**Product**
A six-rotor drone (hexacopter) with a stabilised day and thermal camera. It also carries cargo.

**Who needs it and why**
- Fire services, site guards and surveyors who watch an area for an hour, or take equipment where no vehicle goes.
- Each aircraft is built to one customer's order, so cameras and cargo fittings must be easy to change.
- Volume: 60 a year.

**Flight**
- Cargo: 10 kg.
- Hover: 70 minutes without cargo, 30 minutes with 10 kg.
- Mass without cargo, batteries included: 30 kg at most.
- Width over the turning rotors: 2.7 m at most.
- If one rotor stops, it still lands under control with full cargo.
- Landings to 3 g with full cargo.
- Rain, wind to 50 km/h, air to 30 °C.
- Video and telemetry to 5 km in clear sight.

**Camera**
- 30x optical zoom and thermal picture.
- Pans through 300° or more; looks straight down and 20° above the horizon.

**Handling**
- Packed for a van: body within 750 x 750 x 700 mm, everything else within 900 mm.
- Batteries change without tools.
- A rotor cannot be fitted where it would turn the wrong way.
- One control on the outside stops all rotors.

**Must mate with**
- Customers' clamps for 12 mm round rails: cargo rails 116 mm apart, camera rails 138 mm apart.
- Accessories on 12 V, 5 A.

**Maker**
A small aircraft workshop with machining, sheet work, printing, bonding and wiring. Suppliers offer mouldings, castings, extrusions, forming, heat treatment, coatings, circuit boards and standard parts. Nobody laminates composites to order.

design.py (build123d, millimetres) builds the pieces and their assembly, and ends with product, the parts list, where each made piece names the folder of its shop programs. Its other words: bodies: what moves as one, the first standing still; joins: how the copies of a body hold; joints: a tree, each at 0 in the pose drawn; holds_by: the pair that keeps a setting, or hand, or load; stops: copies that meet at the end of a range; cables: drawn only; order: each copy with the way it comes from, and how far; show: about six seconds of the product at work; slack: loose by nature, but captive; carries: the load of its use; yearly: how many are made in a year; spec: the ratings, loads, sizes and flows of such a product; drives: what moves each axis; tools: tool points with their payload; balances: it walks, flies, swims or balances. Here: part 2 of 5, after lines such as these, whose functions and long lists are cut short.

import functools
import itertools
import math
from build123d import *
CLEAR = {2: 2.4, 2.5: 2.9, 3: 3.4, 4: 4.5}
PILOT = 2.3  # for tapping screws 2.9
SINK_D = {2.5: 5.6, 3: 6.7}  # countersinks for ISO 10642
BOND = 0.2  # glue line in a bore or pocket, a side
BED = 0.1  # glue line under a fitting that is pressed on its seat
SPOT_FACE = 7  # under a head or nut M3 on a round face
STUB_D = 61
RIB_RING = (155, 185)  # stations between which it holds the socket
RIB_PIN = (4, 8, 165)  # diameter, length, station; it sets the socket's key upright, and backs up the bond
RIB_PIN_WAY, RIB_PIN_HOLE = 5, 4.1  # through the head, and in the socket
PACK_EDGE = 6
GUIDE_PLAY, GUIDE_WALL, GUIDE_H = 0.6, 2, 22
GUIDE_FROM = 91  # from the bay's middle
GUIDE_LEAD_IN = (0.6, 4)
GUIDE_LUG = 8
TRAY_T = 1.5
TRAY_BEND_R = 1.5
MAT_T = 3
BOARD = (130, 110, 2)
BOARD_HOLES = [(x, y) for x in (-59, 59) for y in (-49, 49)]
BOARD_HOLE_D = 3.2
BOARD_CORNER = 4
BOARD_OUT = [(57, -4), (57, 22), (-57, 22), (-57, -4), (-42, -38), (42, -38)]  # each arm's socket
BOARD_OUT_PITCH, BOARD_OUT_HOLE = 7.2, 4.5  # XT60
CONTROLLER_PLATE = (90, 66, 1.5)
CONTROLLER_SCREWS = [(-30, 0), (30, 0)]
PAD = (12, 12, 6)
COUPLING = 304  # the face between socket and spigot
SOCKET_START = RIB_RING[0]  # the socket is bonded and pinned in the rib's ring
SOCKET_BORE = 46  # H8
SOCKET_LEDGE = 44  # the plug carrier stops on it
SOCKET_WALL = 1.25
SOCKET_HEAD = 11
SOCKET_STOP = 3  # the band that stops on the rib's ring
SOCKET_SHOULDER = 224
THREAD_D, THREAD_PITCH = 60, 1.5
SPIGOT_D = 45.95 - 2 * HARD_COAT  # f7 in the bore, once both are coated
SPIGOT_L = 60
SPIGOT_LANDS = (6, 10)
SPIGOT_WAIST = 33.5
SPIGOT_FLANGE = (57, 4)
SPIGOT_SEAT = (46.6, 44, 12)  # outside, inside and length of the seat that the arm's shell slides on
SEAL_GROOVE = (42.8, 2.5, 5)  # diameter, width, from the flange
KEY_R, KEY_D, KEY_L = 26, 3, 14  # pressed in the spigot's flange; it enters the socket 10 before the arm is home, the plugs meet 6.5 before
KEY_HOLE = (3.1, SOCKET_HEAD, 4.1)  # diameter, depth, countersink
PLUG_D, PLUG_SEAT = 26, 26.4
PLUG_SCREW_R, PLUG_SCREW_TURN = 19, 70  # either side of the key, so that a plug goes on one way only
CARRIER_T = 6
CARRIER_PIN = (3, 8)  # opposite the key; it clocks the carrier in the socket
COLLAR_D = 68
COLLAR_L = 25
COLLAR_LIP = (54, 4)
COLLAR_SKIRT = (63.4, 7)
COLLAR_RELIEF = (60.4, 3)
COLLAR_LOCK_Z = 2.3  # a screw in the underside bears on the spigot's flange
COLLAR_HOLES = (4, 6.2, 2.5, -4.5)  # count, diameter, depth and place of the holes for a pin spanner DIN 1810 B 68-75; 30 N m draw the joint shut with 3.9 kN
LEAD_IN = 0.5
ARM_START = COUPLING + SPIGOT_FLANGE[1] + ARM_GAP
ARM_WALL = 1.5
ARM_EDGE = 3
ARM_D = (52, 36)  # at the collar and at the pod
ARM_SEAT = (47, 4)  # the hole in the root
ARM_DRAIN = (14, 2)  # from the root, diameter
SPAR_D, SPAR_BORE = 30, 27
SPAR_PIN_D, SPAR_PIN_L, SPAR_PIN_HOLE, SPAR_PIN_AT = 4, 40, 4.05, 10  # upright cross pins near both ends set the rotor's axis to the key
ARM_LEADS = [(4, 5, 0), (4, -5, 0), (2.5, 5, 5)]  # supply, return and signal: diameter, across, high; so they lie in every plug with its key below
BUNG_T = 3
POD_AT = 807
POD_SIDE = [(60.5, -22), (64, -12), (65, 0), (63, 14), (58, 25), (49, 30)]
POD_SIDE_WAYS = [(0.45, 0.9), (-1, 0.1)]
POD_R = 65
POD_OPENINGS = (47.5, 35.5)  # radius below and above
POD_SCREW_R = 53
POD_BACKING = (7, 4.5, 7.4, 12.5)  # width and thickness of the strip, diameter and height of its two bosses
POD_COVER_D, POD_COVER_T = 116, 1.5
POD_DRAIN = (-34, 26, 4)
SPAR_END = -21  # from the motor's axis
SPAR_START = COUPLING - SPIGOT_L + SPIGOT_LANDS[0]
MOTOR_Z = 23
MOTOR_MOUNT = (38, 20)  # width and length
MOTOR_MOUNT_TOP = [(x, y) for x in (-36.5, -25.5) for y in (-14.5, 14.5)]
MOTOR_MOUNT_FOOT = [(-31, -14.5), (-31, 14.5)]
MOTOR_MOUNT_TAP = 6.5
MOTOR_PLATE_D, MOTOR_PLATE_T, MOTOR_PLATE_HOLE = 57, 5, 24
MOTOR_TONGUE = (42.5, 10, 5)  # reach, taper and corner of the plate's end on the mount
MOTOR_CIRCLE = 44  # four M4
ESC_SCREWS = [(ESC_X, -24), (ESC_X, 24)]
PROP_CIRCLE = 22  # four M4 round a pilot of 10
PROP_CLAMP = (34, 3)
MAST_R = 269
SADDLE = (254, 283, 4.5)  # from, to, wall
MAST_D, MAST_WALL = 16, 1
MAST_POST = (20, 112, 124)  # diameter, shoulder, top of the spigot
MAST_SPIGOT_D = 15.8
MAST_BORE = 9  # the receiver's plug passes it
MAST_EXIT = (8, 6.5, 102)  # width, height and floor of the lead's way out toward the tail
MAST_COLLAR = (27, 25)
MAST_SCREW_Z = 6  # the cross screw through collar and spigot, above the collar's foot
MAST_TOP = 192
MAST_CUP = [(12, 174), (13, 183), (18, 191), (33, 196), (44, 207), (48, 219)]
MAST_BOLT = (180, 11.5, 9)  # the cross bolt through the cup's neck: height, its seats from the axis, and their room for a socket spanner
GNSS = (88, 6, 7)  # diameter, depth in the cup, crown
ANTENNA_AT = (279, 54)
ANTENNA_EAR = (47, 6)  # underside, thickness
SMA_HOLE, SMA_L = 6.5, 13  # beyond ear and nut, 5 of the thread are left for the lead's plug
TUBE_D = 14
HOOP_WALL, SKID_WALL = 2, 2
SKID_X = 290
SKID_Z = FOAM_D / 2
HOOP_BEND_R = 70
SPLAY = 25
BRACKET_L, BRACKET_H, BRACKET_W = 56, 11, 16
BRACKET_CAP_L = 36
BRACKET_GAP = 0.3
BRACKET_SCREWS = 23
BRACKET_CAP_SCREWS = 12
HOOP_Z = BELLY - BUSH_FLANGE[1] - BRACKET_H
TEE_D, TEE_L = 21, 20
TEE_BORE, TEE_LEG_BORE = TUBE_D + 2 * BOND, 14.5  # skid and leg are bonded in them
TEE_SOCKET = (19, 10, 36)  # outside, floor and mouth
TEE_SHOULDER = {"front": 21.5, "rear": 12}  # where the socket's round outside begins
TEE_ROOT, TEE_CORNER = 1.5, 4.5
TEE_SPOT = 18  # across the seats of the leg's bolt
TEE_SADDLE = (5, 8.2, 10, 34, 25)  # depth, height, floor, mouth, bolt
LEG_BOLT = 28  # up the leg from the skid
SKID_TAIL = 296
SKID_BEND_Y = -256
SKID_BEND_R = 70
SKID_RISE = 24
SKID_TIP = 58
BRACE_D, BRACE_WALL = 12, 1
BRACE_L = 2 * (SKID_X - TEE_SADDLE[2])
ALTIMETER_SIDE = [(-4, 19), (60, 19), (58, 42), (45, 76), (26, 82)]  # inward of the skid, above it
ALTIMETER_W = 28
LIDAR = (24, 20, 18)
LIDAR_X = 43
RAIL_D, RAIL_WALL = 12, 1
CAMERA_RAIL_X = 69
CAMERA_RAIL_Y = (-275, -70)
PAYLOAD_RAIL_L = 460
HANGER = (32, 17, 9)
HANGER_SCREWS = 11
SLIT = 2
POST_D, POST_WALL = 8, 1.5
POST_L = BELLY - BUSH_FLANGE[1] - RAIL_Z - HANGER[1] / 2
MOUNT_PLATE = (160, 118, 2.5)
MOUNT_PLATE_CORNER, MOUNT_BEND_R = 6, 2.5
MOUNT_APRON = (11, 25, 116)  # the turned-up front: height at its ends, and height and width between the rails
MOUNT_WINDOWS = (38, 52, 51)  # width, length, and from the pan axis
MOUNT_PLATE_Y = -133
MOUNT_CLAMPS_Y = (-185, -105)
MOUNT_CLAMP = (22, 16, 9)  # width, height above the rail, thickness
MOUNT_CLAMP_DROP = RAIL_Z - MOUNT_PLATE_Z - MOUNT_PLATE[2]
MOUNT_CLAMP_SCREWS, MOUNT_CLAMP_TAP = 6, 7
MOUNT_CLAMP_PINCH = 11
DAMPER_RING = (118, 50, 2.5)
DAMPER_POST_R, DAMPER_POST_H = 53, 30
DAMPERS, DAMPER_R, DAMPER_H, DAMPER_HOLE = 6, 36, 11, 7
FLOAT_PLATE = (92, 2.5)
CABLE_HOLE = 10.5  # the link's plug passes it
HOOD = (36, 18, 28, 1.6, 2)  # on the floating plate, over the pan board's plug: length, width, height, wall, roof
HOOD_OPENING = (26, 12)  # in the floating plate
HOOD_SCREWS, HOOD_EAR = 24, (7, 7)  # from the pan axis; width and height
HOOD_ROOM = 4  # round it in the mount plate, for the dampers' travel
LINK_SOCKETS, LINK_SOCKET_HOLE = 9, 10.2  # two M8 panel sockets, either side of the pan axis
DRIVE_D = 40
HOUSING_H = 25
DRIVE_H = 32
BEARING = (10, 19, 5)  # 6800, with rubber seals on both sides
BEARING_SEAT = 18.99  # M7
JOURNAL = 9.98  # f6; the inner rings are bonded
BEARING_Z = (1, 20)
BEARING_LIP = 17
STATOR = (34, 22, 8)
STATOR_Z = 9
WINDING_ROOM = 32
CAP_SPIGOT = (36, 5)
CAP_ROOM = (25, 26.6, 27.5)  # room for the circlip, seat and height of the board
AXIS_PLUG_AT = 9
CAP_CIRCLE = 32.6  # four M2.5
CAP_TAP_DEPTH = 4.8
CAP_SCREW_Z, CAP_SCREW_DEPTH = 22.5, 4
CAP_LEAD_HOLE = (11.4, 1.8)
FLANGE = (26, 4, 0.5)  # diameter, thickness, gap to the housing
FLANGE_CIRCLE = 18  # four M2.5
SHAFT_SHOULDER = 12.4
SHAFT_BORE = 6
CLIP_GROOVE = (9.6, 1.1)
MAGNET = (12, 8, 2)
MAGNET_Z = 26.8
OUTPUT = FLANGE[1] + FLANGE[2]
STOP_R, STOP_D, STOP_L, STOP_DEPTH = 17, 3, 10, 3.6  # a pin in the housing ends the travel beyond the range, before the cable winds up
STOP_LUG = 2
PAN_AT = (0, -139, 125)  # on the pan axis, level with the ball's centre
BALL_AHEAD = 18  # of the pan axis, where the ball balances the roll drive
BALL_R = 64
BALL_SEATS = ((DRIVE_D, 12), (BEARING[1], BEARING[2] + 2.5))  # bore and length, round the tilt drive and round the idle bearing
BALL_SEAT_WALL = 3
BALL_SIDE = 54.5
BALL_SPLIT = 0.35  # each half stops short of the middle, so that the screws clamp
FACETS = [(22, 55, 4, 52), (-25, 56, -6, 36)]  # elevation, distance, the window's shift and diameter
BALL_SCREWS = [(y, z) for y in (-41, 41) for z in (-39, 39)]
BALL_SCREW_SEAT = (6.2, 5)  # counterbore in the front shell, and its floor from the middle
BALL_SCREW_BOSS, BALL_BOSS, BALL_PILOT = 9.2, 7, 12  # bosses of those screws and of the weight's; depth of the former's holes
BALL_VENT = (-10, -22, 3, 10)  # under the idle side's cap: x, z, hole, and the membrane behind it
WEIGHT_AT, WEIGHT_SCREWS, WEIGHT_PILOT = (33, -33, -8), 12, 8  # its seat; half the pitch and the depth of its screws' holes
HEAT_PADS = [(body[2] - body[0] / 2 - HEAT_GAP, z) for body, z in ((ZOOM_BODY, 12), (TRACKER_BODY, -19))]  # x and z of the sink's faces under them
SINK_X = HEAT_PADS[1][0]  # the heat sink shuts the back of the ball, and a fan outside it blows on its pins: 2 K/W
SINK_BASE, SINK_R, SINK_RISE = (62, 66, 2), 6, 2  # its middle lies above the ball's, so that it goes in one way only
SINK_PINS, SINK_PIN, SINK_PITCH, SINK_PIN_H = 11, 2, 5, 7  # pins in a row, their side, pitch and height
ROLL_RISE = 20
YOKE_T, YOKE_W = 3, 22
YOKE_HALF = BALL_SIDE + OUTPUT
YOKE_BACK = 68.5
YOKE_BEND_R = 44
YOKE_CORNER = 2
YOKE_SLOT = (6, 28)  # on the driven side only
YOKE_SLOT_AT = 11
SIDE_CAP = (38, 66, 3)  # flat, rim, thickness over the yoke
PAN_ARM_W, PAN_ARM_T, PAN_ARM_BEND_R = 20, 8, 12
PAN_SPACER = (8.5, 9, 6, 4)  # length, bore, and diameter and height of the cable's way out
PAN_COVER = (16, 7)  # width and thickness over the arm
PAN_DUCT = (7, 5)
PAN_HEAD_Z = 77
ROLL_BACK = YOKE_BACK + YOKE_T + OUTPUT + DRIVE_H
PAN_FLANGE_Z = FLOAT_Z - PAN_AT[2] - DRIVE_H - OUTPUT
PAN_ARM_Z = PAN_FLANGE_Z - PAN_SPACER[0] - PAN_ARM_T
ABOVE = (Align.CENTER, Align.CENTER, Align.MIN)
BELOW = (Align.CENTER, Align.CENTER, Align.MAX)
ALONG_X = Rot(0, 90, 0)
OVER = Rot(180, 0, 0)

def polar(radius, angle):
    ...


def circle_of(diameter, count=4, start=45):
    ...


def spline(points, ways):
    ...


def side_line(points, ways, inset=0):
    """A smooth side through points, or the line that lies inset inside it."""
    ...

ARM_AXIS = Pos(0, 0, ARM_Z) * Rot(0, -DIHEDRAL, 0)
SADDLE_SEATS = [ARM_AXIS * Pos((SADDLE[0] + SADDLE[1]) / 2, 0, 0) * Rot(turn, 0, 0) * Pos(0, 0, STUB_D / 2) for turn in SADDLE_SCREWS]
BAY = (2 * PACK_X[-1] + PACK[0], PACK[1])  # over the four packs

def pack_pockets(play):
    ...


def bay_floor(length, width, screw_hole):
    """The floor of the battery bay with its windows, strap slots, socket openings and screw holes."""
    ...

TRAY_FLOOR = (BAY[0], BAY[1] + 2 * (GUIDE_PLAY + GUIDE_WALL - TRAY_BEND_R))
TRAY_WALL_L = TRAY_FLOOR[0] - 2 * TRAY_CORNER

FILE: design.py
def make_pack_guide():
    """It lies against a wall of the tray, over whose ends its lugs reach, and takes each pack by two corners before the blades meet."""
    grow, (flare, lead) = GUIDE_PLAY + GUIDE_WALL, GUIDE_LEAD_IN
    back, pockets = BAY[1] / 2 + grow, pack_pockets(GUIDE_PLAY)
    with BuildPart() as guide:
        with BuildSketch():
            RectangleRounded(BAY[0] + 2 * grow, 2 * back, PACK_EDGE + grow)
            with Locations((0, GUIDE_FROM)):
                Rectangle(2 * BAY[0], BAY[1], align=(Align.CENTER, Align.MIN), mode=Mode.INTERSECT)
            with Locations((0, back)), GridLocations(TRAY_WALL_L + GUIDE_LUG + 2 * BOND, 0, 2, 1):
                Rectangle(GUIDE_LUG, 2 * TRAY_T)
            add(pockets, mode=Mode.SUBTRACT)
        extrude(amount=GUIDE_H)
        with BuildSketch(Plane.XY.offset(GUIDE_H - lead)):
            add(pockets)
        extrude(amount=lead, taper=-math.degrees(math.atan(flare / lead)), mode=Mode.SUBTRACT)
        with BuildSketch(Plane.YZ):  # clear of the tray's bend
            Polygon((back - TRAY_BEND_R / 1.5, 0), (back, 0), (back, TRAY_BEND_R), align=None)
        extrude(amount=TRAY_WALL_L / 2 + BOND, both=True, mode=Mode.SUBTRACT)
    return guide.part


def make_battery_mat():
    floor = bay_floor(TRAY_FLOOR[0] - 2, 2 * (GUIDE_FROM - GUIDE_PLAY), 6)
    with BuildPart() as mat:
        extrude(floor, MAT_T)
    return mat.part


def make_power_board():
    with BuildPart() as board:
        with BuildSketch():
            RectangleRounded(*BOARD[:2], BOARD_CORNER)
            with Locations(*BOARD_HOLES):
                Circle(BOARD_HOLE_D / 2, mode=Mode.SUBTRACT)
            with Locations(*BOARD_OUT), GridLocations(0, BOARD_OUT_PITCH, 1, 2):
                Circle(BOARD_OUT_HOLE / 2, mode=Mode.SUBTRACT)
        extrude(amount=BOARD[2])
    return board.part


def make_controller_plate():
    with BuildPart() as plate:
        with BuildSketch():
            RectangleRounded(*CONTROLLER_PLATE[:2], 6)
            RectangleRounded(40, 30, 6, mode=Mode.SUBTRACT)
            with Locations(*CONTROLLER_SCREWS):
                Circle(CLEAR[3] / 2, mode=Mode.SUBTRACT)
        extrude(amount=CONTROLLER_PLATE[2])
    return plate.part


def make_damping_pad():
    with BuildPart() as block:
        with BuildSketch():
            RectangleRounded(*PAD[:2], 2)
        extrude(amount=PAD[2])
    return block.part


# ---------------------------------------------------------------- arm coupling; z runs outward from the coupling's face

def turned(profile):
    with BuildPart() as piece:
        with BuildSketch(Plane.XZ):
            Polygon(*[(d / 2, z) for d, z in profile], align=None)
        revolve(axis=Axis.Z)
    return piece.part


SOCKET_L = COUPLING - SOCKET_START
SOCKET_DEPTH = COUPLING - SOCKET_SHOULDER
SOCKET_D, SOCKET_SEAT = (bore + 2 * SOCKET_WALL for bore in (SOCKET_BORE, SOCKET_LEDGE))
SOCKET_WAIST = (RIB_RING[1] + SOCKET_STOP - COUPLING, -SOCKET_DEPTH - 2)  # from, to
SOCKET_PIN_AT = Pos(SOCKET_SEAT / 2, 0, RIB_PIN[2] - COUPLING) * ALONG_X  # through both walls, since the key may lie above or below
PLUG_SCREWS = [polar(PLUG_SCREW_R, side * PLUG_SCREW_TURN) for side in (-1, 1)]
CARRIER_PIN_AT = Pos(-SOCKET_D / 2, 0, CARRIER_T / 2) * Rot(0, -90, 0)  # on the socket's outside, from the carrier's origin
SPIGOT_PIN_Z = SPAR_START + SPAR_PIN_AT - COUPLING


def make_arm_socket():
    stop, (start, end) = RIB_RING[1] - COUPLING, SOCKET_WAIST
    blank = turned([(SOCKET_LEDGE, -SOCKET_L), (SOCKET_SEAT - 2 * LEAD_IN, -SOCKET_L), (SOCKET_SEAT, LEAD_IN - SOCKET_L), (SOCKET_SEAT, stop), (SOCKET_D, stop), (SOCKET_D, start),
                    (SOCKET_SEAT, start), (SOCKET_SEAT, end), (SOCKET_D, end), (SOCKET_D, -SOCKET_HEAD), (THREAD_D - 2, -SOCKET_HEAD), (THREAD_D, 1 - SOCKET_HEAD), (THREAD_D, -1),
                    (THREAD_D - 2, 0), (SOCKET_BORE + 1, 0), (SOCKET_BORE, -1.5), (SOCKET_BORE, -SOCKET_DEPTH), (SOCKET_LEDGE, -SOCKET_DEPTH)])
    with BuildPart() as socket:
        add(blank)
        with Locations((KEY_R, 0, 0)):
            CounterSinkHole(KEY_HOLE[0] / 2, KEY_HOLE[2] / 2, KEY_HOLE[1], 90)
        with Locations(SOCKET_PIN_AT):
            Hole(RIB_PIN_HOLE / 2, SOCKET_SEAT)
        with Locations(Pos(0, 0, -SOCKET_DEPTH) * CARRIER_PIN_AT):
            Hole(KEY_HOLE[0] / 2, 2 * SOCKET_WALL)
    return socket.part


def make_arm_spigot():
    inner, outer = SPIGOT_LANDS
    (flange, flange_t), (seat, hollow, seat_l), (groove, groove_w, groove_at) = SPIGOT_FLANGE, SPIGOT_SEAT, SEAL_GROOVE
    top, spar = flange_t + seat_l, SPAR_D + 2 * BOND
    blank = turned([(PLUG_SEAT, -SPIGOT_L), (SPIGOT_D - 2, -SPIGOT_L), (SPIGOT_D, 1 - SPIGOT_L), (SPIGOT_D, inner - SPIGOT_L), (SPIGOT_WAIST, inner - SPIGOT_L),
                    (SPIGOT_WAIST, -outer), (SPIGOT_D, -outer), (SPIGOT_D, -groove_at - groove_w), (groove, -groove_at - groove_w), (groove, -groove_at),
                    (SPIGOT_D, -groove_at), (SPIGOT_D, 0), (flange, 0), (flange, flange_t), (seat, flange_t), (seat, top - LEAD_IN), (seat - 2 * LEAD_IN, top),
                    (hollow, top), (hollow, flange_t), (spar + 2 * LEAD_IN, flange_t), (spar, flange_t - LEAD_IN), (spar, inner - SPIGOT_L), (PLUG_SEAT, inner - SPIGOT_L)])
    with BuildPart() as spigot:
        add(blank)
        with Locations((KEY_R, 0, 0)):
            Cylinder(KEY_D / 2, flange_t, align=ABOVE, mode=Mode.SUBTRACT)
        with Locations(*[(x, y, -SPIGOT_L) for x, y in PLUG_SCREWS]):
            Cylinder(3 / 2, inner, align=ABOVE, mode=Mode.SUBTRACT)
        with Locations(Pos(0, 0, SPIGOT_PIN_Z) * ALONG_X):
            Cylinder(SPAR_PIN_D / 2, SPIGOT_D, mode=Mode.SUBTRACT)
    return spigot.part


COLLAR_TOP = SPIGOT_FLANGE[1] + COLLAR_LIP[1]
COLLAR_FOOT = COLLAR_TOP - COLLAR_L
COLLAR_LOCK = Pos(0, 0, COLLAR_LOCK_Z) * ALONG_X
COLLAR_GRIPS = [Rot(0, 0, 360 * k / COLLAR_HOLES[0]) * Pos(COLLAR_D / 2, 0, COLLAR_HOLES[3]) * ALONG_X for k in range(COLLAR_HOLES[0])]


def make_arm_collar():
    lip, skirt, relief = SPIGOT_FLANGE[1], COLLAR_FOOT + COLLAR_SKIRT[1], SPIGOT_FLANGE[1] - COLLAR_RELIEF[1]
    blank = turned([(COLLAR_SKIRT[0], COLLAR_FOOT), (COLLAR_D - 2, COLLAR_FOOT), (COLLAR_D, COLLAR_FOOT + 1), (COLLAR_D, COLLAR_TOP - 1.5), (COLLAR_D - 3, COLLAR_TOP),
                    (COLLAR_LIP[0], COLLAR_TOP), (COLLAR_LIP[0], lip), (COLLAR_RELIEF[0], lip), (COLLAR_RELIEF[0], relief), (THREAD_D, relief),
                    (THREAD_D, skirt + 1), (COLLAR_SKIRT[0], skirt)])
    with BuildPart() as collar:
        add(blank)
        with Locations(COLLAR_LOCK):
            Cylinder(3 / 2, COLLAR_D, align=ABOVE, mode=Mode.SUBTRACT)
        with Locations(*COLLAR_GRIPS):
            Hole(COLLAR_HOLES[1] / 2, COLLAR_HOLES[2])
    return collar.part


def make_plug_carrier():
    with BuildPart() as carrier:
        with BuildSketch():
            Circle(SOCKET_BORE / 2 - BOND)
            Circle(PLUG_SEAT / 2, mode=Mode.SUBTRACT)
            with Locations(*PLUG_SCREWS):
                Circle(PILOT / 2, mode=Mode.SUBTRACT)
        extrude(amount=CARRIER_T)
        chamfer(carrier.faces().sort_by(Axis.Z)[0].outer_wire().edges(), 0.2)
        with Locations(CARRIER_PIN_AT):
            Hole(CARRIER_PIN[0] / 2 + BED, CARRIER_PIN[1] + BOND)
    return carrier.part


# ---------------------------------------------------------------- arm and pod

POD_FLOOR, POD_TOP = POD_SIDE[0][1], POD_SIDE[-1][1]
POD_SCREWS = circle_of(2 * POD_SCREW_R, 6, 30)
ARM_ROOT = Pos(ARM_START - POD_AT, 0, 0) * Rot(0, -90, 0)  # on the arm's end, z toward the hull
ARM_DRAIN_AT = Pos(ARM_START - POD_AT + ARM_DRAIN[0], 0, -ARM_D[0] / 2) * OVER


@functools.cache
def arm_body(inset):
    """The outside of arm and pod, or the room that lies inset inside it; the origin is on the motor's axis."""
    side = side_line(POD_SIDE, POD_SIDE_WAYS, inset)
    root, taper = ARM_START - POD_AT, (ARM_D[1] - ARM_D[0]) / 2 / (POD_AT - POD_R - ARM_START)
    low, length = side @ 0 - (side % 0) * 4, -POD_OPENINGS[0] - root - inset
    with BuildPart() as body:
        with BuildSketch(Plane.YZ) as half:
            with BuildLine():
                add(side)
                Polyline(side @ 1, (0, (side @ 1).Y), (0, low.Y), low, side @ 0)
            make_face()
            with Locations((0, POD_FLOOR + inset)):
                Rectangle(4 * POD_R, POD_R, align=(Align.CENTER, Align.MIN), mode=Mode.INTERSECT)
            fillet(half.vertices().group_by(Axis.Y)[0].sort_by(Axis.X)[-1], ARM_EDGE - inset)
        revolve(axis=Axis.Z)
        with Locations(Pos(root + inset, 0, 0) * ALONG_X):
            Cone(ARM_D[0] / 2 - inset, ARM_D[0] / 2 - inset + taper * length, length, align=ABOVE)
        fillet([e for e in body.edges().filter_by(GeomType.BSPLINE) if e.length > 80 and e.center().X < -POD_OPENINGS[0]], ARM_EDGE + inset)
        fillet(body.faces().sort_by(Axis.X)[0].edges(), ARM_EDGE - inset)
    return body.part


def make_arm():
    outside, room = arm_body(0), arm_body(ARM_WALL)
    with BuildPart() as arm:
        add(outside)
        add(room, mode=Mode.SUBTRACT)
        for z, radius in zip((POD_FLOOR, POD_TOP), POD_OPENINGS):
            with Locations((0, 0, z)):
                Cylinder(radius, 3 * ARM_WALL, mode=Mode.SUBTRACT)
        with Locations(*[(x, y, POD_FLOOR) for x, y in POD_SCREWS]):
            Cylinder(CLEAR[3] / 2, 3 * ARM_WALL, mode=Mode.SUBTRACT)
        with Locations(ARM_DRAIN_AT):
            Cylinder(ARM_DRAIN[1] / 2, 4 * ARM_WALL, mode=Mode.SUBTRACT)
        with Locations(ARM_ROOT):
            Cylinder(ARM_SEAT[0] / 2, ARM_SEAT[1], align=BELOW, mode=Mode.SUBTRACT)
    return arm.part


def make_pod_backing():
    """Bonded on the pod's floor; it takes two of the cover's screws."""
    width, thickness, boss, height = POD_BACKING
    ends = [polar(POD_SCREW_R, angle) for angle in (-30, 30)]
    with BuildPart() as backing_strip:
        with BuildSketch():
            SlotArc(Edge.make_three_point_arc(ends[0], (POD_SCREW_R, 0), ends[1]), width)
        extrude(amount=thickness)
        with Locations(*ends):
            Cylinder(boss / 2, height, align=ABOVE)
            Cylinder(PILOT / 2, height, align=ABOVE, mode=Mode.SUBTRACT)
    return backing_strip.part


def make_tube_bung():
    """It keeps the rain that enters the pod from running down the tube to the plugs."""
    with BuildPart() as bung:
        with BuildSketch():
            Circle(SPAR_BORE / 2 - 0.1)
            for d, across, high in ARM_LEADS:
                with Locations((across, high)):
                    Circle(d / 2, mode=Mode.SUBTRACT)
        extrude(amount=BUNG_T)
    return bung.part


MOTOR_MOUNT_AT = SPAR_END - MOTOR_MOUNT[1] / 2
MOTOR_MOUNT_BORE = SPAR_D + 2 * BOND
MOTOR_MOUNT_HOLES = [(Pos(y, z, x - MOTOR_MOUNT_AT) * Rot(turn, 0, 0)) for points, z, turn in ((MOTOR_MOUNT_TOP, MOTOR_Z - MOTOR_PLATE_T, -90), (MOTOR_MOUNT_FOOT, POD_FLOOR, 90))
                     for x, y in points]


def make_motor_mount():
    width, length = MOTOR_MOUNT
    with BuildPart() as mount:  # bonded and pinned on the tube's end, whose axis is z
        with BuildSketch() as outline:
            with Locations((0, POD_FLOOR)):
                Rectangle(width, MOTOR_Z - MOTOR_PLATE_T - POD_FLOOR, align=(Align.CENTER, Align.MIN))
            fillet(outline.vertices(), 1.5)
            Circle(MOTOR_MOUNT_BORE / 2, mode=Mode.SUBTRACT)
        extrude(amount=length / 2, both=True)
        with Locations(*MOTOR_MOUNT_HOLES):
            Hole(3 / 2, MOTOR_MOUNT_TAP + 0.8)
        with Locations(Rot(90, 0, 0)):
            Cylinder(SPAR_PIN_D / 2, 2 * SPAR_PIN_L, mode=Mode.SUBTRACT)
    return mount.part


def make_motor_plate():
    reach, taper, corner = MOTOR_TONGUE
    x, y = polar(MOTOR_PLATE_D / 2, 90 + taper)
    end = y - (reach + x) * math.tan(math.radians(taper))
    with BuildPart() as plate:
        with BuildSketch() as outline:
            with BuildLine():
                ThreePointArc((x, -y), (MOTOR_PLATE_D / 2, 0), (x, y))
                Polyline((x, y), (-reach, end), (-reach, -end), (x, -y))
            make_face()
            fillet(outline.vertices().group_by(Axis.X)[0], corner)
            Circle(MOTOR_PLATE_HOLE / 2, mode=Mode.SUBTRACT)
            with Locations(*circle_of(MOTOR_CIRCLE)):
                Circle(CLEAR[4] / 2, mode=Mode.SUBTRACT)
        extrude(amount=MOTOR_PLATE_T)
        with Locations(*[(x, y, MOTOR_PLATE_T) for x, y in MOTOR_MOUNT_TOP]):
            CounterSinkHole(CLEAR[3] / 2, SINK_D[3] / 2, counter_sink_angle=90)
    return plate.part


def make_pod_cover():
    with BuildPart() as cover:  # the speed controller's heat sink
        with BuildSketch():
            Circle(POD_COVER_D / 2)
            with Locations(*POD_SCREWS, *ESC_SCREWS, *MOTOR_MOUNT_FOOT):
                Circle(CLEAR[3] / 2, mode=Mode.SUBTRACT)
            with Locations(POD_DRAIN[:2]):
                Circle(POD_DRAIN[2] / 2, mode=Mode.SUBTRACT)
        extrude(amount=POD_COVER_T)
    return cover.part


def make_propeller_clamp():
    with BuildPart() as clamp:
        with BuildSketch():
            Circle(PROP_CLAMP[0] / 2)
            Circle(3, mode=Mode.SUBTRACT)
            with Locations(*circle_of(PROP_CIRCLE)):
                Circle(CLEAR[4] / 2, mode=Mode.SUBTRACT)
        extrude(amount=PROP_CLAMP[1])
    return clamp.part


# ---------------------------------------------------------------- masts

def mast_foot(side):
    """The saddle that is bonded and screwed on a side stub; its ear reaches toward the tail and carries the antenna."""
    start, end, wall = SADDLE
    post, shoulder_z, top = MAST_POST
    outer, (ear_x, ear_y), (ear_z, ear_t) = STUB_D / 2 + wall, ANTENNA_AT, ANTENNA_EAR
    across = Plane(ARM_AXIS * Pos(start, 0, 0) * Plane.YZ.location)
    with BuildPart() as foot:
        with BuildSketch(across):
            Circle(outer)
            Polygon((0, 0), *[polar(80, 90 - side * a) for a in (-60, -10, 50, 112)], align=None, mode=Mode.INTERSECT)
        extrude(amount=end - start)
        with Locations((MAST_R, 0, shoulder_z)):
            Cylinder(post / 2, 20, align=BELOW)
            Cylinder(MAST_SPIGOT_D / 2, top - shoulder_z, align=ABOVE)
        with Locations((MAST_R, 0, shoulder_z - 6)):
            Cone(post / 2 + 3, post / 2, 10, align=BELOW)
        with Locations((ear_x - 4, side * (ear_y + 14) / 2, ear_z)):
            Box(14, ear_y - 14, ear_t, align=ABOVE)
        with Locations((ear_x - 4, side * 32, ear_z)):
            Box(14, 16, 22, align=ABOVE)
        with Locations((ear_x, side * ear_y, ear_z)):
            Cylinder(9, ear_t, align=ABOVE)
            Cylinder(SMA_HOLE / 2, ear_t, align=ABOVE, mode=Mode.SUBTRACT)
        with BuildSketch(across.offset(-10)):
            Circle(STUB_D / 2 + BED)
            with Locations(Rot(0, 0, -side * 26)):
                Rectangle(STUB_D + 2 * BED, 60, align=(Align.CENTER, Align.MAX))  # it goes on from above and behind
        extrude(amount=end - start + 20, mode=Mode.SUBTRACT)
        with Locations((MAST_R, 0, MAST_EXIT[2])):
            Cylinder(MAST_BORE / 2, top, align=ABOVE, mode=Mode.SUBTRACT)
            Box(MAST_EXIT[0], post, MAST_EXIT[1], align=(Align.CENTER, Align.MIN if side > 0 else Align.MAX, Align.MIN), mode=Mode.SUBTRACT)
        with Locations(Pos(MAST_R, 0, shoulder_z + MAST_SCREW_Z) * ALONG_X):
            Cylinder(CLEAR[3] / 2 - BED, post, mode=Mode.SUBTRACT)
        with Locations(*[seat * Pos(0, 0, wall) for seat in SADDLE_SEATS]):
            CounterBoreHole(CLEAR[3] / 2, SPOT_FACE / 2, BOND, 2 * wall)
    return foot.part


def make_right_mast_foot():
    return mast_foot(1)


def make_left_mast_foot():
    return mast_foot(-1)


def make_mast_collar():
    (outside, length), bore = MAST_COLLAR, MAST_D + BOND
    blank = turned([(bore + 1, 0), (outside - 6, 0), (outside, 3), (outside, length - 6), (outside - 7, length), (bore + 1, length), (bore, length - LEAD_IN), (bore, LEAD_IN)])
    with BuildPart() as collar:
        add(blank)
        with Locations(Pos(outside / 2, 0, MAST_SCREW_Z) * ALONG_X):
            Hole(CLEAR[3] / 2, outside / 2)
            Hole(3 / 2, outside)
    return collar.part


def tube(outside, wall, length):
    with BuildPart() as piece:
        with BuildSketch():
            Circle(outside / 2)
            Circle(outside / 2 - wall, mode=Mode.SUBTRACT)
        extrude(amount=length)
    return piece.part


MAST_L = MAST_TOP - MAST_POST[2]


def make_mast_tube():
    blank = tube(MAST_D, MAST_WALL, MAST_L)
    with BuildPart() as mast:
        add(blank)
        with Locations(Pos(0, 0, MAST_BOLT[0] - MAST_POST[2]) * ALONG_X):
            Cylinder(CLEAR[3] / 2, MAST_D, mode=Mode.SUBTRACT)
    return mast.part


def make_mast_cup():
    (neck, foot), (rim, top) = MAST_CUP[0], MAST_CUP[-1]
    seat = GNSS[0] / 2 + BOND
    with BuildPart() as cup:
        with BuildSketch(Plane.XZ):
            with BuildLine():
                add(spline(MAST_CUP, [(0, 1), (0.15, 1)]))
                Polyline((rim, top), (seat, top), (seat, top - GNSS[1]), (seat - 3, top - GNSS[1]), (39, 205), (30, 198), (MAST_D / 2 - 2, MAST_TOP + 2),
                         (MAST_D / 2 - 2, MAST_TOP), (MAST_D / 2 + BOND, MAST_TOP), (MAST_D / 2 + BOND, foot + LEAD_IN), (MAST_D / 2 + BOND + LEAD_IN, foot), (neck, foot))
            make_face()
        revolve(axis=Axis.Z)
        with Locations(*[Rot(0, 0, turn) * Pos(rim, 0, MAST_BOLT[0]) * ALONG_X for turn in (0, 180)]):
            CounterBoreHole(CLEAR[3] / 2, MAST_BOLT[2] / 2, rim - MAST_BOLT[1], rim)
    return cup.part


# ---------------------------------------------------------------- landing gear

HOOP_CORNER = SKID_X - (HOOP_Z - SKID_Z) * math.tan(math.radians(SPLAY))
LEG_L = (HOOP_Z - SKID_Z) / math.cos(math.radians(SPLAY)) - TEE_SOCKET[1]  # from the corner to the tube's end
LEG_END = Vector(HOOP_CORNER, 0, 0) + Vector(0, 0, -LEG_L).rotate(Axis.Y, -SPLAY)
SKID_NOSE = Vector(0, SKID_BEND_Y, 0) + Vector(0, -SKID_TIP, 0).rotate(Axis.X, -SKID_RISE)
HOOP_PATH = [(-LEG_END.X, 0, LEG_END.Z), (-HOOP_CORNER, 0, 0), (HOOP_CORNER, 0, 0), LEG_END]
SKID_PATH = [(0, SKID_TAIL, 0), (0, SKID_BEND_Y, 0), SKID_NOSE]
UP_LEG = Rot(0, SPLAY, 0)  # in a tee, x points inward
LEG_BOLT_AT = UP_LEG * Pos(0, 0, LEG_BOLT) * Rot(90, 0, 0)
HOOP_BOLT = LEG_END + Vector(0, 0, LEG_BOLT - TEE_SOCKET[1]).rotate(Axis.Y, -SPLAY)


def bent_tube(corners, radius, outside, bore):
    with BuildPart() as piece:
        with BuildLine() as path:
            FilletPolyline(*corners, radius=radius)
        with BuildSketch(Plane(corners[0], z_dir=Vector(corners[1]) - Vector(corners[0]))):
            Circle(outside / 2)
            Circle(bore / 2, mode=Mode.SUBTRACT)
        sweep(path=path.wire())
    return piece.part


def make_leg_hoop():
    blank = bent_tube(HOOP_PATH, HOOP_BEND_R, TUBE_D, TUBE_D - 2 * HOOP_WALL)
    with BuildPart() as hoop:
        add(blank)
        with Locations(*[Pos(side * HOOP_BOLT.X, 0, HOOP_BOLT.Z) * Rot(90, 0, 0) for side in (-1, 1)]):
            Cylinder(CLEAR[3] / 2, 2 * TUBE_D, mode=Mode.SUBTRACT)
    return hoop.part


def make_skid():
    return bent_tube(SKID_PATH, SKID_BEND_R, TUBE_D, TUBE_D - 2 * SKID_WALL)


def make_cross_brace():
    with BuildPart() as brace:
        with BuildSketch(Plane.YZ):
            Circle(BRACE_D / 2)
            Circle(BRACE_D / 2 - BRACE_WALL, mode=Mode.SUBTRACT)
        extrude(amount=BRACE_L / 2, both=True)
        with Locations(*[Pos(x * (SKID_X - TEE_SADDLE[4]), 0, 0) * Rot(90, 0, 0) for x in (-1, 1)]):
            Cylinder(CLEAR[3] / 2, BRACE_D, mode=Mode.SUBTRACT)
    return brace.part


def bracket_half(length, holes):
    """Bracket and cap clamp the hoop between them; the tube's axis is z."""
    with BuildPart() as half:
        with BuildSketch() as outline:
            with Locations((0, BRACKET_GAP)):
                Rectangle(length, BRACKET_H - BRACKET_GAP, align=(Align.CENTER, Align.MIN))
            chamfer(outline.vertices().group_by(Axis.Y)[-1], 1.5)
            Circle(TUBE_D / 2, mode=Mode.SUBTRACT)
        extrude(amount=BRACKET_W / 2, both=True)
        for x, d in holes:
            with Locations(Pos(x, 0, 0) * Rot(90, 0, 0), Pos(-x, 0, 0) * Rot(90, 0, 0)):
                Cylinder(d / 2, 2 * BRACKET_H, mode=Mode.SUBTRACT)
    return half.part


def make_leg_bracket():
    return bracket_half(BRACKET_L, [(BRACKET_SCREWS, CLEAR[4]), (BRACKET_CAP_SCREWS, 4)])


def make_bracket_cap():
    return bracket_half(BRACKET_CAP_L, [(BRACKET_CAP_SCREWS, CLEAR[4])])


TEE_LEG = Rot(0, 0, -SPLAY) * Rot(-90, 0, 0)  # in a fitting, x points inward, y up and z along the skid
TEE_BOLT = Pos(*polar(LEG_BOLT, 90 - SPLAY))


def fitting_side(leg, brace):
    depth, height, _, mouth, _ = TEE_SADDLE
    with BuildSketch() as side:
        Circle(TEE_D / 2)
        if leg:
            Rectangle(TEE_D, TEE_SOCKET[2], rotation=-SPLAY, align=(Align.CENTER, Align.MIN))
        if brace:
            with Locations((0, -depth)):
                Rectangle(mouth, depth + height, align=Align.MIN)
            fillet([corner for corner in side.vertices() if 0 < corner.X < mouth / 2 and min(abs(corner.Y + depth), abs(corner.Y - height)) < 0.01], TEE_CORNER)
    return side.sketch


def brace_notch():
    """It is open below, so that the brace goes in last."""
    with BuildSketch() as notch:
        with Locations((0, -BRACE_D / 2)):
            SlotCenterToCenter(BRACE_D, BRACE_D + 2 * BOND, rotation=90)
    return notch.sketch


def skid_fitting(shoulder, brace):
    """A sleeve on the skid with a socket for the leg, a saddle for the cross brace, or both."""
    (socket, floor, mouth), (_, _, start, end, bolt) = TEE_SOCKET, TEE_SADDLE
    side, notch = fitting_side(shoulder, brace), brace_notch()
    with BuildPart() as fitting:
        extrude(side, TEE_L / 2, both=True)
        if brace:
            with BuildSketch(Plane((start, 0, 0), x_dir=(0, 0, -1), z_dir=(1, 0, 0))):
                add(notch)
            extrude(amount=end, mode=Mode.SUBTRACT)
            with Locations((bolt, 0, 0)):
                Cylinder(CLEAR[3] / 2, TEE_L, mode=Mode.SUBTRACT)
        if shoulder:
            with BuildSketch(Plane(TEE_LEG * Plane.XZ.location)) as round_off:
                with Locations((socket / 2, shoulder)):
                    Rectangle(TEE_L / 3, mouth, align=Align.MIN)
                fillet(round_off.vertices().sort_by_distance((socket / 2, shoulder))[0], TEE_ROOT)
            revolve(axis=Axis(TEE_LEG), mode=Mode.SUBTRACT)
            with Locations(TEE_LEG * Pos(0, 0, mouth)):
                CounterSinkHole(TEE_LEG_BORE / 2, TEE_LEG_BORE / 2 + LEAD_IN, mouth - floor, 90)
            with Locations(*[TEE_BOLT * turn * Pos(0, 0, socket / 2) for turn in (Pos(), OVER)]):
                CounterBoreHole(CLEAR[3] / 2, SPOT_FACE / 2, (socket - TEE_SPOT) / 2, socket / 2)
        Cylinder(TEE_BORE / 2, TEE_L, mode=Mode.SUBTRACT)
    return fitting.part


def make_front_tee():
    return skid_fitting(TEE_SHOULDER["front"], brace=True)


def make_rear_tee():
    return skid_fitting(TEE_SHOULDER["rear"], brace=False)


def make_skid_elbow():
    return skid_fitting(None, brace=True)


def make_altimeter_housing():
    with BuildPart() as housing:  # slid on the leg, down to the tee, whose bolt it shares
        with BuildSketch(Plane.XZ) as side:
            Polygon(*ALTIMETER_SIDE, align=None)
            fillet(side.vertices(), 2)
        extrude(amount=ALTIMETER_W / 2, both=True)
        with Locations(UP_LEG * Pos(0, 0, 78)):
            Cylinder(11, 14, align=ABOVE)
        with Locations(UP_LEG):
            Cylinder(TUBE_D / 2 + BOND, 120, align=ABOVE, mode=Mode.SUBTRACT)
            Cylinder(TEE_SOCKET[0] / 2 + 0.3, TEE_SOCKET[2], align=ABOVE, mode=Mode.SUBTRACT)
        with Locations(LEG_BOLT_AT):
            Cylinder(CLEAR[3] / 2, ALTIMETER_W, mode=Mode.SUBTRACT)
        with Locations((LIDAR_X, 0, ALTIMETER_SIDE[0][1])):
            Box(LIDAR[0] + 2 * BOND, LIDAR[1] + 2 * BOND, LIDAR[2], align=ABOVE, mode=Mode.SUBTRACT)
            with Locations((4, 9, 0)):
                Cylinder(2, 70, align=ABOVE, mode=Mode.SUBTRACT)  # cable way
    return housing.part


# ---------------------------------------------------------------- rails and camera mount

CAMERA_RAIL_L = CAMERA_RAIL_Y[1] - CAMERA_RAIL_Y[0]


def make_camera_rail():
    return tube(RAIL_D, RAIL_WALL, CAMERA_RAIL_L)


def make_payload_rail():
    return tube(RAIL_D, RAIL_WALL, PAYLOAD_RAIL_L)

def make_hanger_post():
    return tube(POST_D, POST_WALL, POST_L)


def make_rail_hanger():
    width, height, thickness = HANGER
    with BuildPart() as hanger:  # one of its two screws draws the slit shut
        with BuildSketch():
            RectangleRounded(width, height, 1)
            Circle(RAIL_D / 2, mode=Mode.SUBTRACT)
            Rectangle(width, SLIT, align=(Align.MIN, Align.CENTER), mode=Mode.SUBTRACT)
        extrude(amount=thickness / 2, both=True)
        with Locations(*[Pos(x, 0, 0) * Rot(90, 0, 0) for x in (-HANGER_SCREWS, HANGER_SCREWS)]):
            Cylinder(CLEAR[4] / 2, height, mode=Mode.SUBTRACT)
    return hanger.part


def make_mount_clamp():
    width, height, thickness = MOUNT_CLAMP
    with BuildPart() as clamp:
        with BuildSketch() as outline:
            with Locations((0, -MOUNT_CLAMP_DROP)):
                Rectangle(width, MOUNT_CLAMP_DROP + height, align=(Align.CENTER, Align.MIN))
            fillet(outline.vertices(), 1.5)
            Circle(RAIL_D / 2, mode=Mode.SUBTRACT)
            Rectangle(SLIT, height, align=(Align.CENTER, Align.MIN), mode=Mode.SUBTRACT)
        extrude(amount=thickness / 2, both=True)
        with Locations(Pos(0, MOUNT_CLAMP_PINCH, 0) * ALONG_X):
            Cylinder(CLEAR[3] / 2, width, align=ABOVE, mode=Mode.SUBTRACT)
            Cylinder(3 / 2, width, align=BELOW, mode=Mode.SUBTRACT)
        with Locations(*[Pos(x, -MOUNT_CLAMP_DROP, 0) * Rot(90, 0, 0) for x in (-MOUNT_CLAMP_SCREWS, MOUNT_CLAMP_SCREWS)]):
            Cylinder(3 / 2, MOUNT_CLAMP_TAP + 0.8, align=BELOW, mode=Mode.SUBTRACT)
    return clamp.part


MOUNT_CLAMPS = [(x, y) for y in MOUNT_CLAMPS_Y for x in (-CAMERA_RAIL_X, CAMERA_RAIL_X)]
MOUNT_HOLES = [(x + d, y) for x, y in MOUNT_CLAMPS for d in (-MOUNT_CLAMP_SCREWS, MOUNT_CLAMP_SCREWS)]
DAMPER_POSTS = circle_of(2 * DAMPER_POST_R)
DAMPER_PLACES = circle_of(2 * DAMPER_R, DAMPERS, 0)


MOUNT_FRONT = MOUNT_PLATE_Y - PAN_AT[1] - MOUNT_PLATE[1] / 2  # where the apron's bend starts
APRON_W = MOUNT_PLATE[0] - 2 * MOUNT_PLATE_CORNER
APRON_EDGE = [(APRON_W / 2, MOUNT_APRON[0]), (MOUNT_APRON[2] / 2, MOUNT_APRON[1]), (-MOUNT_APRON[2] / 2, MOUNT_APRON[1]), (-APRON_W / 2, MOUNT_APRON[0])]


def mount_floor():
    with BuildSketch() as floor:
        with Locations((0, MOUNT_FRONT)):
            Rectangle(*MOUNT_PLATE[:2], align=(Align.CENTER, Align.MIN))
        chamfer(floor.vertices(), MOUNT_PLATE_CORNER)
        RectangleRounded(HOOD[0] + 2 * HOOD_ROOM, HOOD[1] + 2 * HOOD_ROOM, 6, mode=Mode.SUBTRACT)
        with GridLocations(2 * MOUNT_WINDOWS[2], 0, 2, 1):
            RectangleRounded(*MOUNT_WINDOWS[:2], 6, mode=Mode.SUBTRACT)
        with Locations(*DAMPER_POSTS, *[(x, y - PAN_AT[1]) for x, y in MOUNT_HOLES]):
            Circle(CLEAR[3] / 2, mode=Mode.SUBTRACT)
    return floor.sketch


def make_mount_plate():
    floor, thickness = mount_floor(), MOUNT_PLATE[2]
    outer = MOUNT_BEND_R + thickness
    with BuildPart() as plate:  # its origin lies on the pan axis
        extrude(floor, thickness)
        with BuildSketch(Plane.YZ):
            with Locations((MOUNT_FRONT, outer)):
                Circle(outer)
                Circle(MOUNT_BEND_R, mode=Mode.SUBTRACT)
                Rectangle(outer, outer, align=Align.MAX, mode=Mode.INTERSECT)
        extrude(amount=APRON_W / 2, both=True)
        with BuildSketch(Plane.XZ.offset(MOUNT_BEND_R - MOUNT_FRONT)):
            Polygon((-APRON_W / 2, outer), (APRON_W / 2, outer), *APRON_EDGE, align=None)
        extrude(amount=thickness)
    return plate.part


def make_damper_ring():
    with BuildPart() as ring:
        with BuildSketch():
            Circle(DAMPER_RING[0] / 2)
            Circle(DAMPER_RING[1] / 2, mode=Mode.SUBTRACT)
            with Locations(*DAMPER_POSTS):
                Circle(CLEAR[3] / 2, mode=Mode.SUBTRACT)
            with Locations(*DAMPER_PLACES):
                Circle(DAMPER_HOLE / 2, mode=Mode.SUBTRACT)
        extrude(amount=DAMPER_RING[2])
    return ring.part


def make_floating_plate():
    with BuildPart() as plate:
        with BuildSketch():
            Circle(FLOAT_PLATE[0] / 2)
            RectangleRounded(*HOOD_OPENING, 3, mode=Mode.SUBTRACT)
            with GridLocations(2 * HOOD_SCREWS, 0, 2, 1):
                Circle(CLEAR[3] / 2, mode=Mode.SUBTRACT)
            with Locations(*circle_of(CAP_CIRCLE)):
                Circle(CLEAR[2.5] / 2, mode=Mode.SUBTRACT)
            with Locations(*DAMPER_PLACES):
                Circle(DAMPER_HOLE / 2, mode=Mode.SUBTRACT)
        extrude(amount=FLOAT_PLATE[1])
    return plate.part


def make_link_hood():
    """It is bedded in sealant, and holds the gimbal's two sockets over the room where their leads meet in the pan board's plug."""
    length, width, height, wall, roof = HOOD
    with BuildPart() as hood:
        with BuildSketch():
            RectangleRounded(length, width, 5)
        extrude(amount=height)
        with BuildSketch():
            SlotCenterToCenter(2 * HOOD_SCREWS, HOOD_EAR[0])
            with GridLocations(2 * HOOD_SCREWS, 0, 2, 1):
                Circle(PILOT / 2, mode=Mode.SUBTRACT)
        extrude(amount=HOOD_EAR[1])
        with BuildSketch():
            RectangleRounded(length - 2 * wall, width - 2 * wall, 5 - wall)
        extrude(amount=height - roof, mode=Mode.SUBTRACT)
        with Locations((0, 0, height)), GridLocations(2 * LINK_SOCKETS, 0, 2, 1):
            Hole(LINK_SOCKET_HOLE / 2, roof)
    return hood.part


# ---------------------------------------------------------------- gimbal

CAP_FOOT = HOUSING_H - CAP_SPIGOT[1]
CAP_SCREW_TURNS = [Rot(0, 0, angle) for angle in (60, 180, 300)]
SHAFT_TOP = MAGNET_Z + MAGNET[2]


def make_drive_housing():
    low, high, spigot = BEARING_Z[0], BEARING_Z[0] + BEARING[2], CAP_SPIGOT[0]
    blank = turned([(BEARING_LIP, 0), (DRIVE_D - 1, 0), (DRIVE_D, LEAD_IN), (DRIVE_D, HOUSING_H), (spigot + 0.6, HOUSING_H), (spigot, HOUSING_H - 0.3), (spigot, CAP_FOOT - 0.5),
                    (STATOR[0] + 0.05, CAP_FOOT - 1.5), (STATOR[0] + 0.05, STATOR_Z), (WINDING_ROOM, STATOR_Z), (WINDING_ROOM, high), (BEARING[1] + 0.6, high),
                    (BEARING_SEAT, high - 0.3), (BEARING_SEAT, low), (BEARING_LIP, low)])
    with BuildPart() as housing:
        add(blank)
        with Locations(*[turn * Pos(0, 0, CAP_SCREW_Z) * ALONG_X for turn in CAP_SCREW_TURNS]):
            Cylinder(CLEAR[2] / 2, DRIVE_D, align=ABOVE, mode=Mode.SUBTRACT)
        with Locations(Pos(STOP_R, 0, 0) * OVER):
            Hole(STOP_D / 2, STOP_DEPTH + 1)
    return housing.part


def make_drive_cap():
    spigot, lip, (room, seat, seat_z) = CAP_SPIGOT[0] - 0.03, BEARING_Z[1] + BEARING[2], CAP_ROOM
    blank = turned([(BEARING[1] + 0.6, CAP_FOOT), (spigot - 0.6, CAP_FOOT), (spigot, CAP_FOOT + 0.3), (spigot, HOUSING_H), (DRIVE_D, HOUSING_H), (DRIVE_D, DRIVE_H - 0.3),
                    (DRIVE_D - 0.6, DRIVE_H), (seat, DRIVE_H), (seat, seat_z), (room, seat_z), (room, lip + 1), (BEARING_LIP, lip + 1), (BEARING_LIP, lip),
                    (BEARING_SEAT, lip), (BEARING_SEAT, CAP_FOOT + 0.3)])
    with BuildPart() as cap:
        add(blank)
        with Locations(*[(x, y, DRIVE_H) for x, y in circle_of(CAP_CIRCLE)]):
            Hole(2.5 / 2, CAP_TAP_DEPTH + 0.7)
        with Locations(*[turn * Pos(spigot / 2, 0, CAP_SCREW_Z) * ALONG_X for turn in CAP_SCREW_TURNS]):
            Hole(2 / 2, CAP_SCREW_DEPTH + 0.6)
        with Locations((CAP_LEAD_HOLE[0], 0, CAP_FOOT)):
            Cylinder(CAP_LEAD_HOLE[1] / 2, lip + 1 - CAP_FOOT, align=ABOVE, mode=Mode.SUBTRACT)  # for the motor's leads
    return cap.part


def flanged_shaft(profile):
    """A flange for yoke or arm, and a shaft that goes on from its shoulder by the profile."""
    blank = turned([(profile[-1][0], -OUTPUT), (FLANGE[0] - 0.6, -OUTPUT), (FLANGE[0], 0.3 - OUTPUT), (FLANGE[0], -FLANGE[2]), (SHAFT_SHOULDER, -FLANGE[2]),
                    (SHAFT_SHOULDER, BEARING_Z[0]), (JOURNAL, BEARING_Z[0]), *profile])
    with BuildPart() as shaft:
        add(blank)
        with Locations(*[(x, y, -FLANGE[2]) for x, y in circle_of(FLANGE_CIRCLE)]):
            Cylinder(2.5 / 2, FLANGE[1], align=BELOW, mode=Mode.SUBTRACT)
    return shaft.part


def make_drive_shaft():
    clip = BEARING_Z[1] + BEARING[2]
    return flanged_shaft([(JOURNAL, clip), (CLIP_GROOVE[0], clip), (CLIP_GROOVE[0], clip + CLIP_GROOVE[1]), (JOURNAL, clip + CLIP_GROOVE[1]), (JOURNAL, MAGNET_Z - 0.2),
                          (JOURNAL - 0.4, MAGNET_Z), (MAGNET[1] - 0.05, MAGNET_Z), (MAGNET[1] - 0.05, SHAFT_TOP - 0.3), (MAGNET[1] - 0.65, SHAFT_TOP), (SHAFT_BORE, SHAFT_TOP)])


def make_idle_shaft():
    """It is solid, so that nothing leads into the ball on this side."""
    end = BEARING_Z[0] + BEARING[2]
    return flanged_shaft([(JOURNAL, end), (JOURNAL - 2 * LEAD_IN, end + LEAD_IN), (0, end + LEAD_IN)])


ROLL_AXIS = Rot(0, ROLL_RISE - 90, 0)  # z runs back and up from the ball's centre, x up across it
ROLL_PAD = Pos(BALL_AHEAD, 0, 0) * ROLL_AXIS * Pos(0, 0, ROLL_BACK)  # where the roll drive stands on the pan arm, from the pan axis
SPACER_EXIT = Pos(-FLANGE[0] / 2, 0, PAN_SPACER[3]) * Rot(0, -90, 0)


def rounded_path(corners, radii):
    """The points and directions at the ends of a polyline's straights, with each corner rounded."""
    corners = [Vector(c) for c in corners]
    ways = [(b - a).normalized() for a, b in zip(corners, corners[1:])]
    path = [(corners[0], ways[0])]
    for corner, before, after, radius in zip(corners[1:], ways, ways[1:], radii):
        back = radius * math.tan(math.radians(before.get_angle(after)) / 2)
        path += [(corner - before * back, before), (corner + after * back, after)]
    return path + [(corners[-1], ways[-1])]


def on_pan_arm(height, along=None):
    """x and z at a height over the pan arm's inner face: on its rear leg, so far above the roll axis, or else at its knee."""
    if along is None:
        along = (PAN_ARM_Z + height - (ROLL_PAD * Pos(0, 0, height)).position.Z) / math.cos(math.radians(ROLL_RISE))
    at = (ROLL_PAD * Pos(along, 0, height)).position
    return at.X, at.Z


def pan_band(low, high, end):
    """The side view of a layer that follows the pan arm from the pan axis to a place on its rear leg."""
    with BuildSketch() as band:
        Polygon((0, PAN_ARM_Z + high), on_pan_arm(high), on_pan_arm(high, end), on_pan_arm(low, end), on_pan_arm(low), (0, PAN_ARM_Z + low), align=None)
        for height in (low, high):
            fillet(band.vertices().sort_by_distance(on_pan_arm(height))[0], PAN_ARM_BEND_R + height)
    return band.sketch


def pan_arm_end(d):
    """A round end of the pan arm, with its neck toward +x."""
    with BuildSketch() as end:
        Circle(d / 2)
        Rectangle(d / 2 + 6, PAN_ARM_W, align=(Align.MIN, Align.CENTER))
        fillet([corner for corner in end.vertices() if 0 < corner.X < d / 2], 5)
    return end.sketch


def make_pan_arm():
    side, head, foot = pan_band(0, PAN_ARM_T, 0), pan_arm_end(FLANGE[0]), pan_arm_end(DRIVE_D)
    with BuildPart() as arm:
        with BuildSketch(Plane.XZ):
            add(side)
        extrude(amount=PAN_ARM_W / 2, both=True)
        with BuildSketch(Plane.XY.offset(PAN_ARM_Z)):
            add(head, rotation=180)
        with BuildSketch(Plane(ROLL_PAD)):
            add(foot)
        extrude(amount=PAN_ARM_T)
        with Locations(*[(x, y, PAN_ARM_Z) for x, y in circle_of(FLANGE_CIRCLE)], *[ROLL_PAD * Pos(x, y, 0) for x, y in circle_of(CAP_CIRCLE)]):
            Cylinder(CLEAR[2.5] / 2, PAN_ARM_T, align=ABOVE, mode=Mode.SUBTRACT)
        with Locations(ROLL_PAD * Pos(AXIS_PLUG_AT, 0, 0)):
            Cylinder(CABLE_HOLE / 2, PAN_ARM_T, align=ABOVE, mode=Mode.SUBTRACT)
    return arm.part


def make_pan_spacer():
    length, bore, way, _ = PAN_SPACER
    blank = turned([(bore, 0), (FLANGE[0], 0), (FLANGE[0], length), (bore, length)])
    with BuildPart() as spacer:
        add(blank)
        with Locations(*circle_of(FLANGE_CIRCLE)):
            Cylinder(CLEAR[2.5] / 2, length, align=ABOVE, mode=Mode.SUBTRACT)
        with Locations(SPACER_EXIT):
            Hole(way / 2, FLANGE[0] / 2)
    return spacer.part


def make_pan_cover():
    """The head under the pan drive, and the cable's duct on the pan arm's back."""
    top, bore, seat = PAN_FLANGE_Z + FLANGE[1] - 0.3, FLANGE[0] / 2 + 0.25, PAN_ARM_T + BED
    back, duct = pan_band(seat, PAN_ARM_T + PAN_COVER[1], 0), pan_band(PAN_ARM_T, PAN_ARM_T + PAN_DUCT[1], AXIS_PLUG_AT - CABLE_HOLE / 2)
    neck = offset(pan_arm_end(FLANGE[0]), 0.3)
    with BuildPart() as cover:
        with BuildSketch(Plane.XZ):
            add(back)
        extrude(amount=PAN_COVER[0] / 2, both=True)
        with BuildSketch(Plane.XZ):
            Polygon((0, PAN_HEAD_Z), (DRIVE_D / 2 - 5, PAN_HEAD_Z), (DRIVE_D / 2, PAN_HEAD_Z + 8), (DRIVE_D / 2, top), (0, top), align=None)
        revolve(axis=Axis.Z)
        with Locations((0, 0, top)):
            CounterSinkHole(bore, bore + LEAD_IN, counter_sink_angle=90)
        with BuildSketch(Plane.XY.offset(PAN_ARM_Z + seat)):
            add(neck, rotation=180)
            Rectangle(DRIVE_D, PAN_ARM_W + 0.6, align=(Align.MAX, Align.CENTER))
        extrude(amount=PAN_HEAD_Z - PAN_ARM_Z - seat, mode=Mode.SUBTRACT)
        with BuildSketch(Plane.XZ):
            add(duct)
        extrude(amount=PAN_DUCT[0] / 2, both=True, mode=Mode.SUBTRACT)
        with BuildSketch(Plane.XY.offset(PAN_FLANGE_Z + OUTPUT)):  # the stop pin's groove, barred by a lug
            Circle(STOP_R + STOP_D / 2 + 0.4)
            Circle(STOP_R - STOP_D / 2 - 0.4, mode=Mode.SUBTRACT)
            Rectangle(STOP_LUG, DRIVE_D, align=(Align.CENTER, Align.MAX), mode=Mode.SUBTRACT)
        extrude(amount=STOP_DEPTH - STOP_L - 0.5, mode=Mode.SUBTRACT)
    return cover.part


def make_yoke():
    with BuildPart() as yoke:  # the roll axis is z, the tilt axis y
        with BuildSketch(Plane.YZ):
            RectangleRounded(2 * (YOKE_HALF + YOKE_T), 2 * (YOKE_BACK + YOKE_T), YOKE_BEND_R + YOKE_T)
            RectangleRounded(2 * YOKE_HALF, 2 * YOKE_BACK, YOKE_BEND_R, mode=Mode.SUBTRACT)
        extrude(amount=YOKE_W / 2, both=True)
        with BuildSketch(Plane.XZ) as side:
            with Locations((0, -YOKE_W / 2)):
                Rectangle(YOKE_W + 0.002, 2 * YOKE_BACK, align=(Align.CENTER, Align.MIN))
            chamfer(side.vertices().group_by(Axis.Y)[0], YOKE_CORNER)
        extrude(amount=2 * YOKE_HALF, both=True, mode=Mode.INTERSECT)
        with BuildSketch(Plane.XZ):
            with Locations(*circle_of(FLANGE_CIRCLE)):
                Circle(CLEAR[2.5] / 2)
        extrude(amount=2 * YOKE_HALF, both=True, mode=Mode.SUBTRACT)
        with BuildSketch(Plane.XZ), Locations((0, YOKE_SLOT_AT)):
            RectangleRounded(*YOKE_SLOT, 1)  # the cable's way into the tilt shaft
        extrude(amount=-2 * YOKE_HALF, mode=Mode.SUBTRACT)
        with Locations((0, 0, YOKE_BACK)):
            Cylinder(CABLE_HOLE / 2, YOKE_T, align=ABOVE, mode=Mode.SUBTRACT)
            with Locations(*circle_of(FLANGE_CIRCLE)):
                Cylinder(CLEAR[2.5] / 2, YOKE_T, align=ABOVE, mode=Mode.SUBTRACT)
    return yoke.part


def make_side_cap():
    flat, rim, over = SIDE_CAP
    low = BALL_SIDE + 0.7 - YOKE_HALF - YOKE_T
    with BuildPart() as cap:  # it lies on the yoke's end at z = 0
        with BuildSketch(Plane.XZ):
            Polygon((0, 0), (flat / 2 - 1, 0), (rim / 2 - 3, low), (rim / 2, low), (rim / 2, low + 1), (flat / 2 + 3, over - 1.5), (flat / 2, over), (0, over), align=None)
        revolve(axis=Axis.Z)
        Box(rim, YOKE_W + 0.6, 10, align=(Align.MIN, Align.CENTER, Align.MAX), mode=Mode.SUBTRACT)  # the yoke comes in here
        with Locations(*[(x, y, over) for x, y in circle_of(FLANGE_CIRCLE)]):
            CounterBoreHole(CLEAR[2.5] / 2, 2.6, 1.5)
    return cap.part


def facet(elevation, distance, shift=0):
    return Rot(0, 90 - elevation, 0) * Pos(-shift, 0, distance)


def ball_body(inset=0, facet_inset=0):
    with BuildPart() as body:
        with Locations(Rot(90, 0, 0) * Rot(0, 0, 90)):
            Sphere(BALL_R - inset)
        Box(3 * BALL_R, 2 * (BALL_SIDE - inset), 3 * BALL_R, mode=Mode.INTERSECT)
        with Locations(*[facet(elevation, distance - facet_inset) for elevation, distance, *_ in FACETS]):
            Cylinder(BALL_R, 20, align=ABOVE, mode=Mode.SUBTRACT)
    return body.part


def ball_section(inset):
    with BuildSketch(mode=Mode.PRIVATE) as section:
        Circle(BALL_R - inset)
        Rectangle(2 * (BALL_SIDE - inset), 2 * BALL_R, mode=Mode.INTERSECT)
    return section.sketch


FAN_S, FAN_T, FAN_P, FAN_HOLE, FAN_BORE, FAN_HUB = 30, 10, 24, 3.2, 27.6, 16  # side, depth, pitch of the holes, their size, duct, hub
FAN_SCREWS = [(-FAN_P / 2, -FAN_P / 2), (FAN_P / 2, FAN_P / 2)]
GUARD_T = 1
SINK_PLACE = Plane((SINK_X, 0, 0), x_dir=(0, -1, 0), z_dir=(-1, 0, 0)).location  # y up, z toward the pins
SINK_TOP = SINK_BASE[2] + SINK_PIN_H
SINK_LAND = HEAT_PADS[0][0] - SINK_X  # it reaches in to the zoom camera
SINK_BOSS = (2.5 * SINK_PITCH, SINK_PITCH + SINK_PIN)  # four pins are left in one for each of the fan's screws: place and side
WEIGHT_PLACE = Pos(*WEIGHT_AT) * Rot(0, -90, 0)  # z toward the split
WEIGHT_HOLES = [(-WEIGHT_SCREWS, 0), (WEIGHT_SCREWS, 0)]
BALL_SIDES = [Pos(0, side * BALL_SIDE, 0) * Rot(-90 * side, 0, 0) for side in (1, -1)]  # on the driven and the idle side, z outward
BALL_VENT_AT = Pos(BALL_VENT[0], 0, BALL_VENT[1]) * BALL_SIDES[1]
BALL_SCREW_SEATS = [Pos(BALL_SCREW_SEAT[1], y, z) * ALONG_X for y, z in BALL_SCREWS]


def round_the_screws(width):
    """A slot from each of the shells' screws outward."""
    with BuildSketch() as slots:
        for y, z in BALL_SCREWS:
            with Locations(Pos(y, z) * Rot(0, 0, math.degrees(math.atan2(z, y))) * Pos(width / 2, 0)):
                SlotCenterToCenter(width, width)
    return slots.sketch


def ball_half(side, room):
    """The two halves clamp the tilt drive on one side, and on the other the idle bearing, wherever the yoke's width puts it; both are bedded in sealant."""
    outside, bosses = ball_body(), round_the_screws(BALL_SCREW_BOSS)
    with BuildPart() as hollow:
        add(room)
        for place, (d, length) in zip(BALL_SIDES, BALL_SEATS):
            with Locations(place):
                Cylinder(d / 2 + BALL_SEAT_WALL, length, align=BELOW, mode=Mode.SUBTRACT)
        with BuildSketch(Plane.YZ):
            add(bosses)
        extrude(amount=BALL_R, both=True, mode=Mode.SUBTRACT)
    with BuildPart() as half:
        add(outside)
        add(hollow.part, mode=Mode.SUBTRACT)
        split(bisect_by=Plane.YZ.offset(side * BALL_SPLIT), keep=Keep.TOP if side > 0 else Keep.BOTTOM)
        for place, (d, length) in zip(BALL_SIDES, BALL_SEATS):
            with Locations(place):
                Hole(d / 2, length + 1)
    return half.part
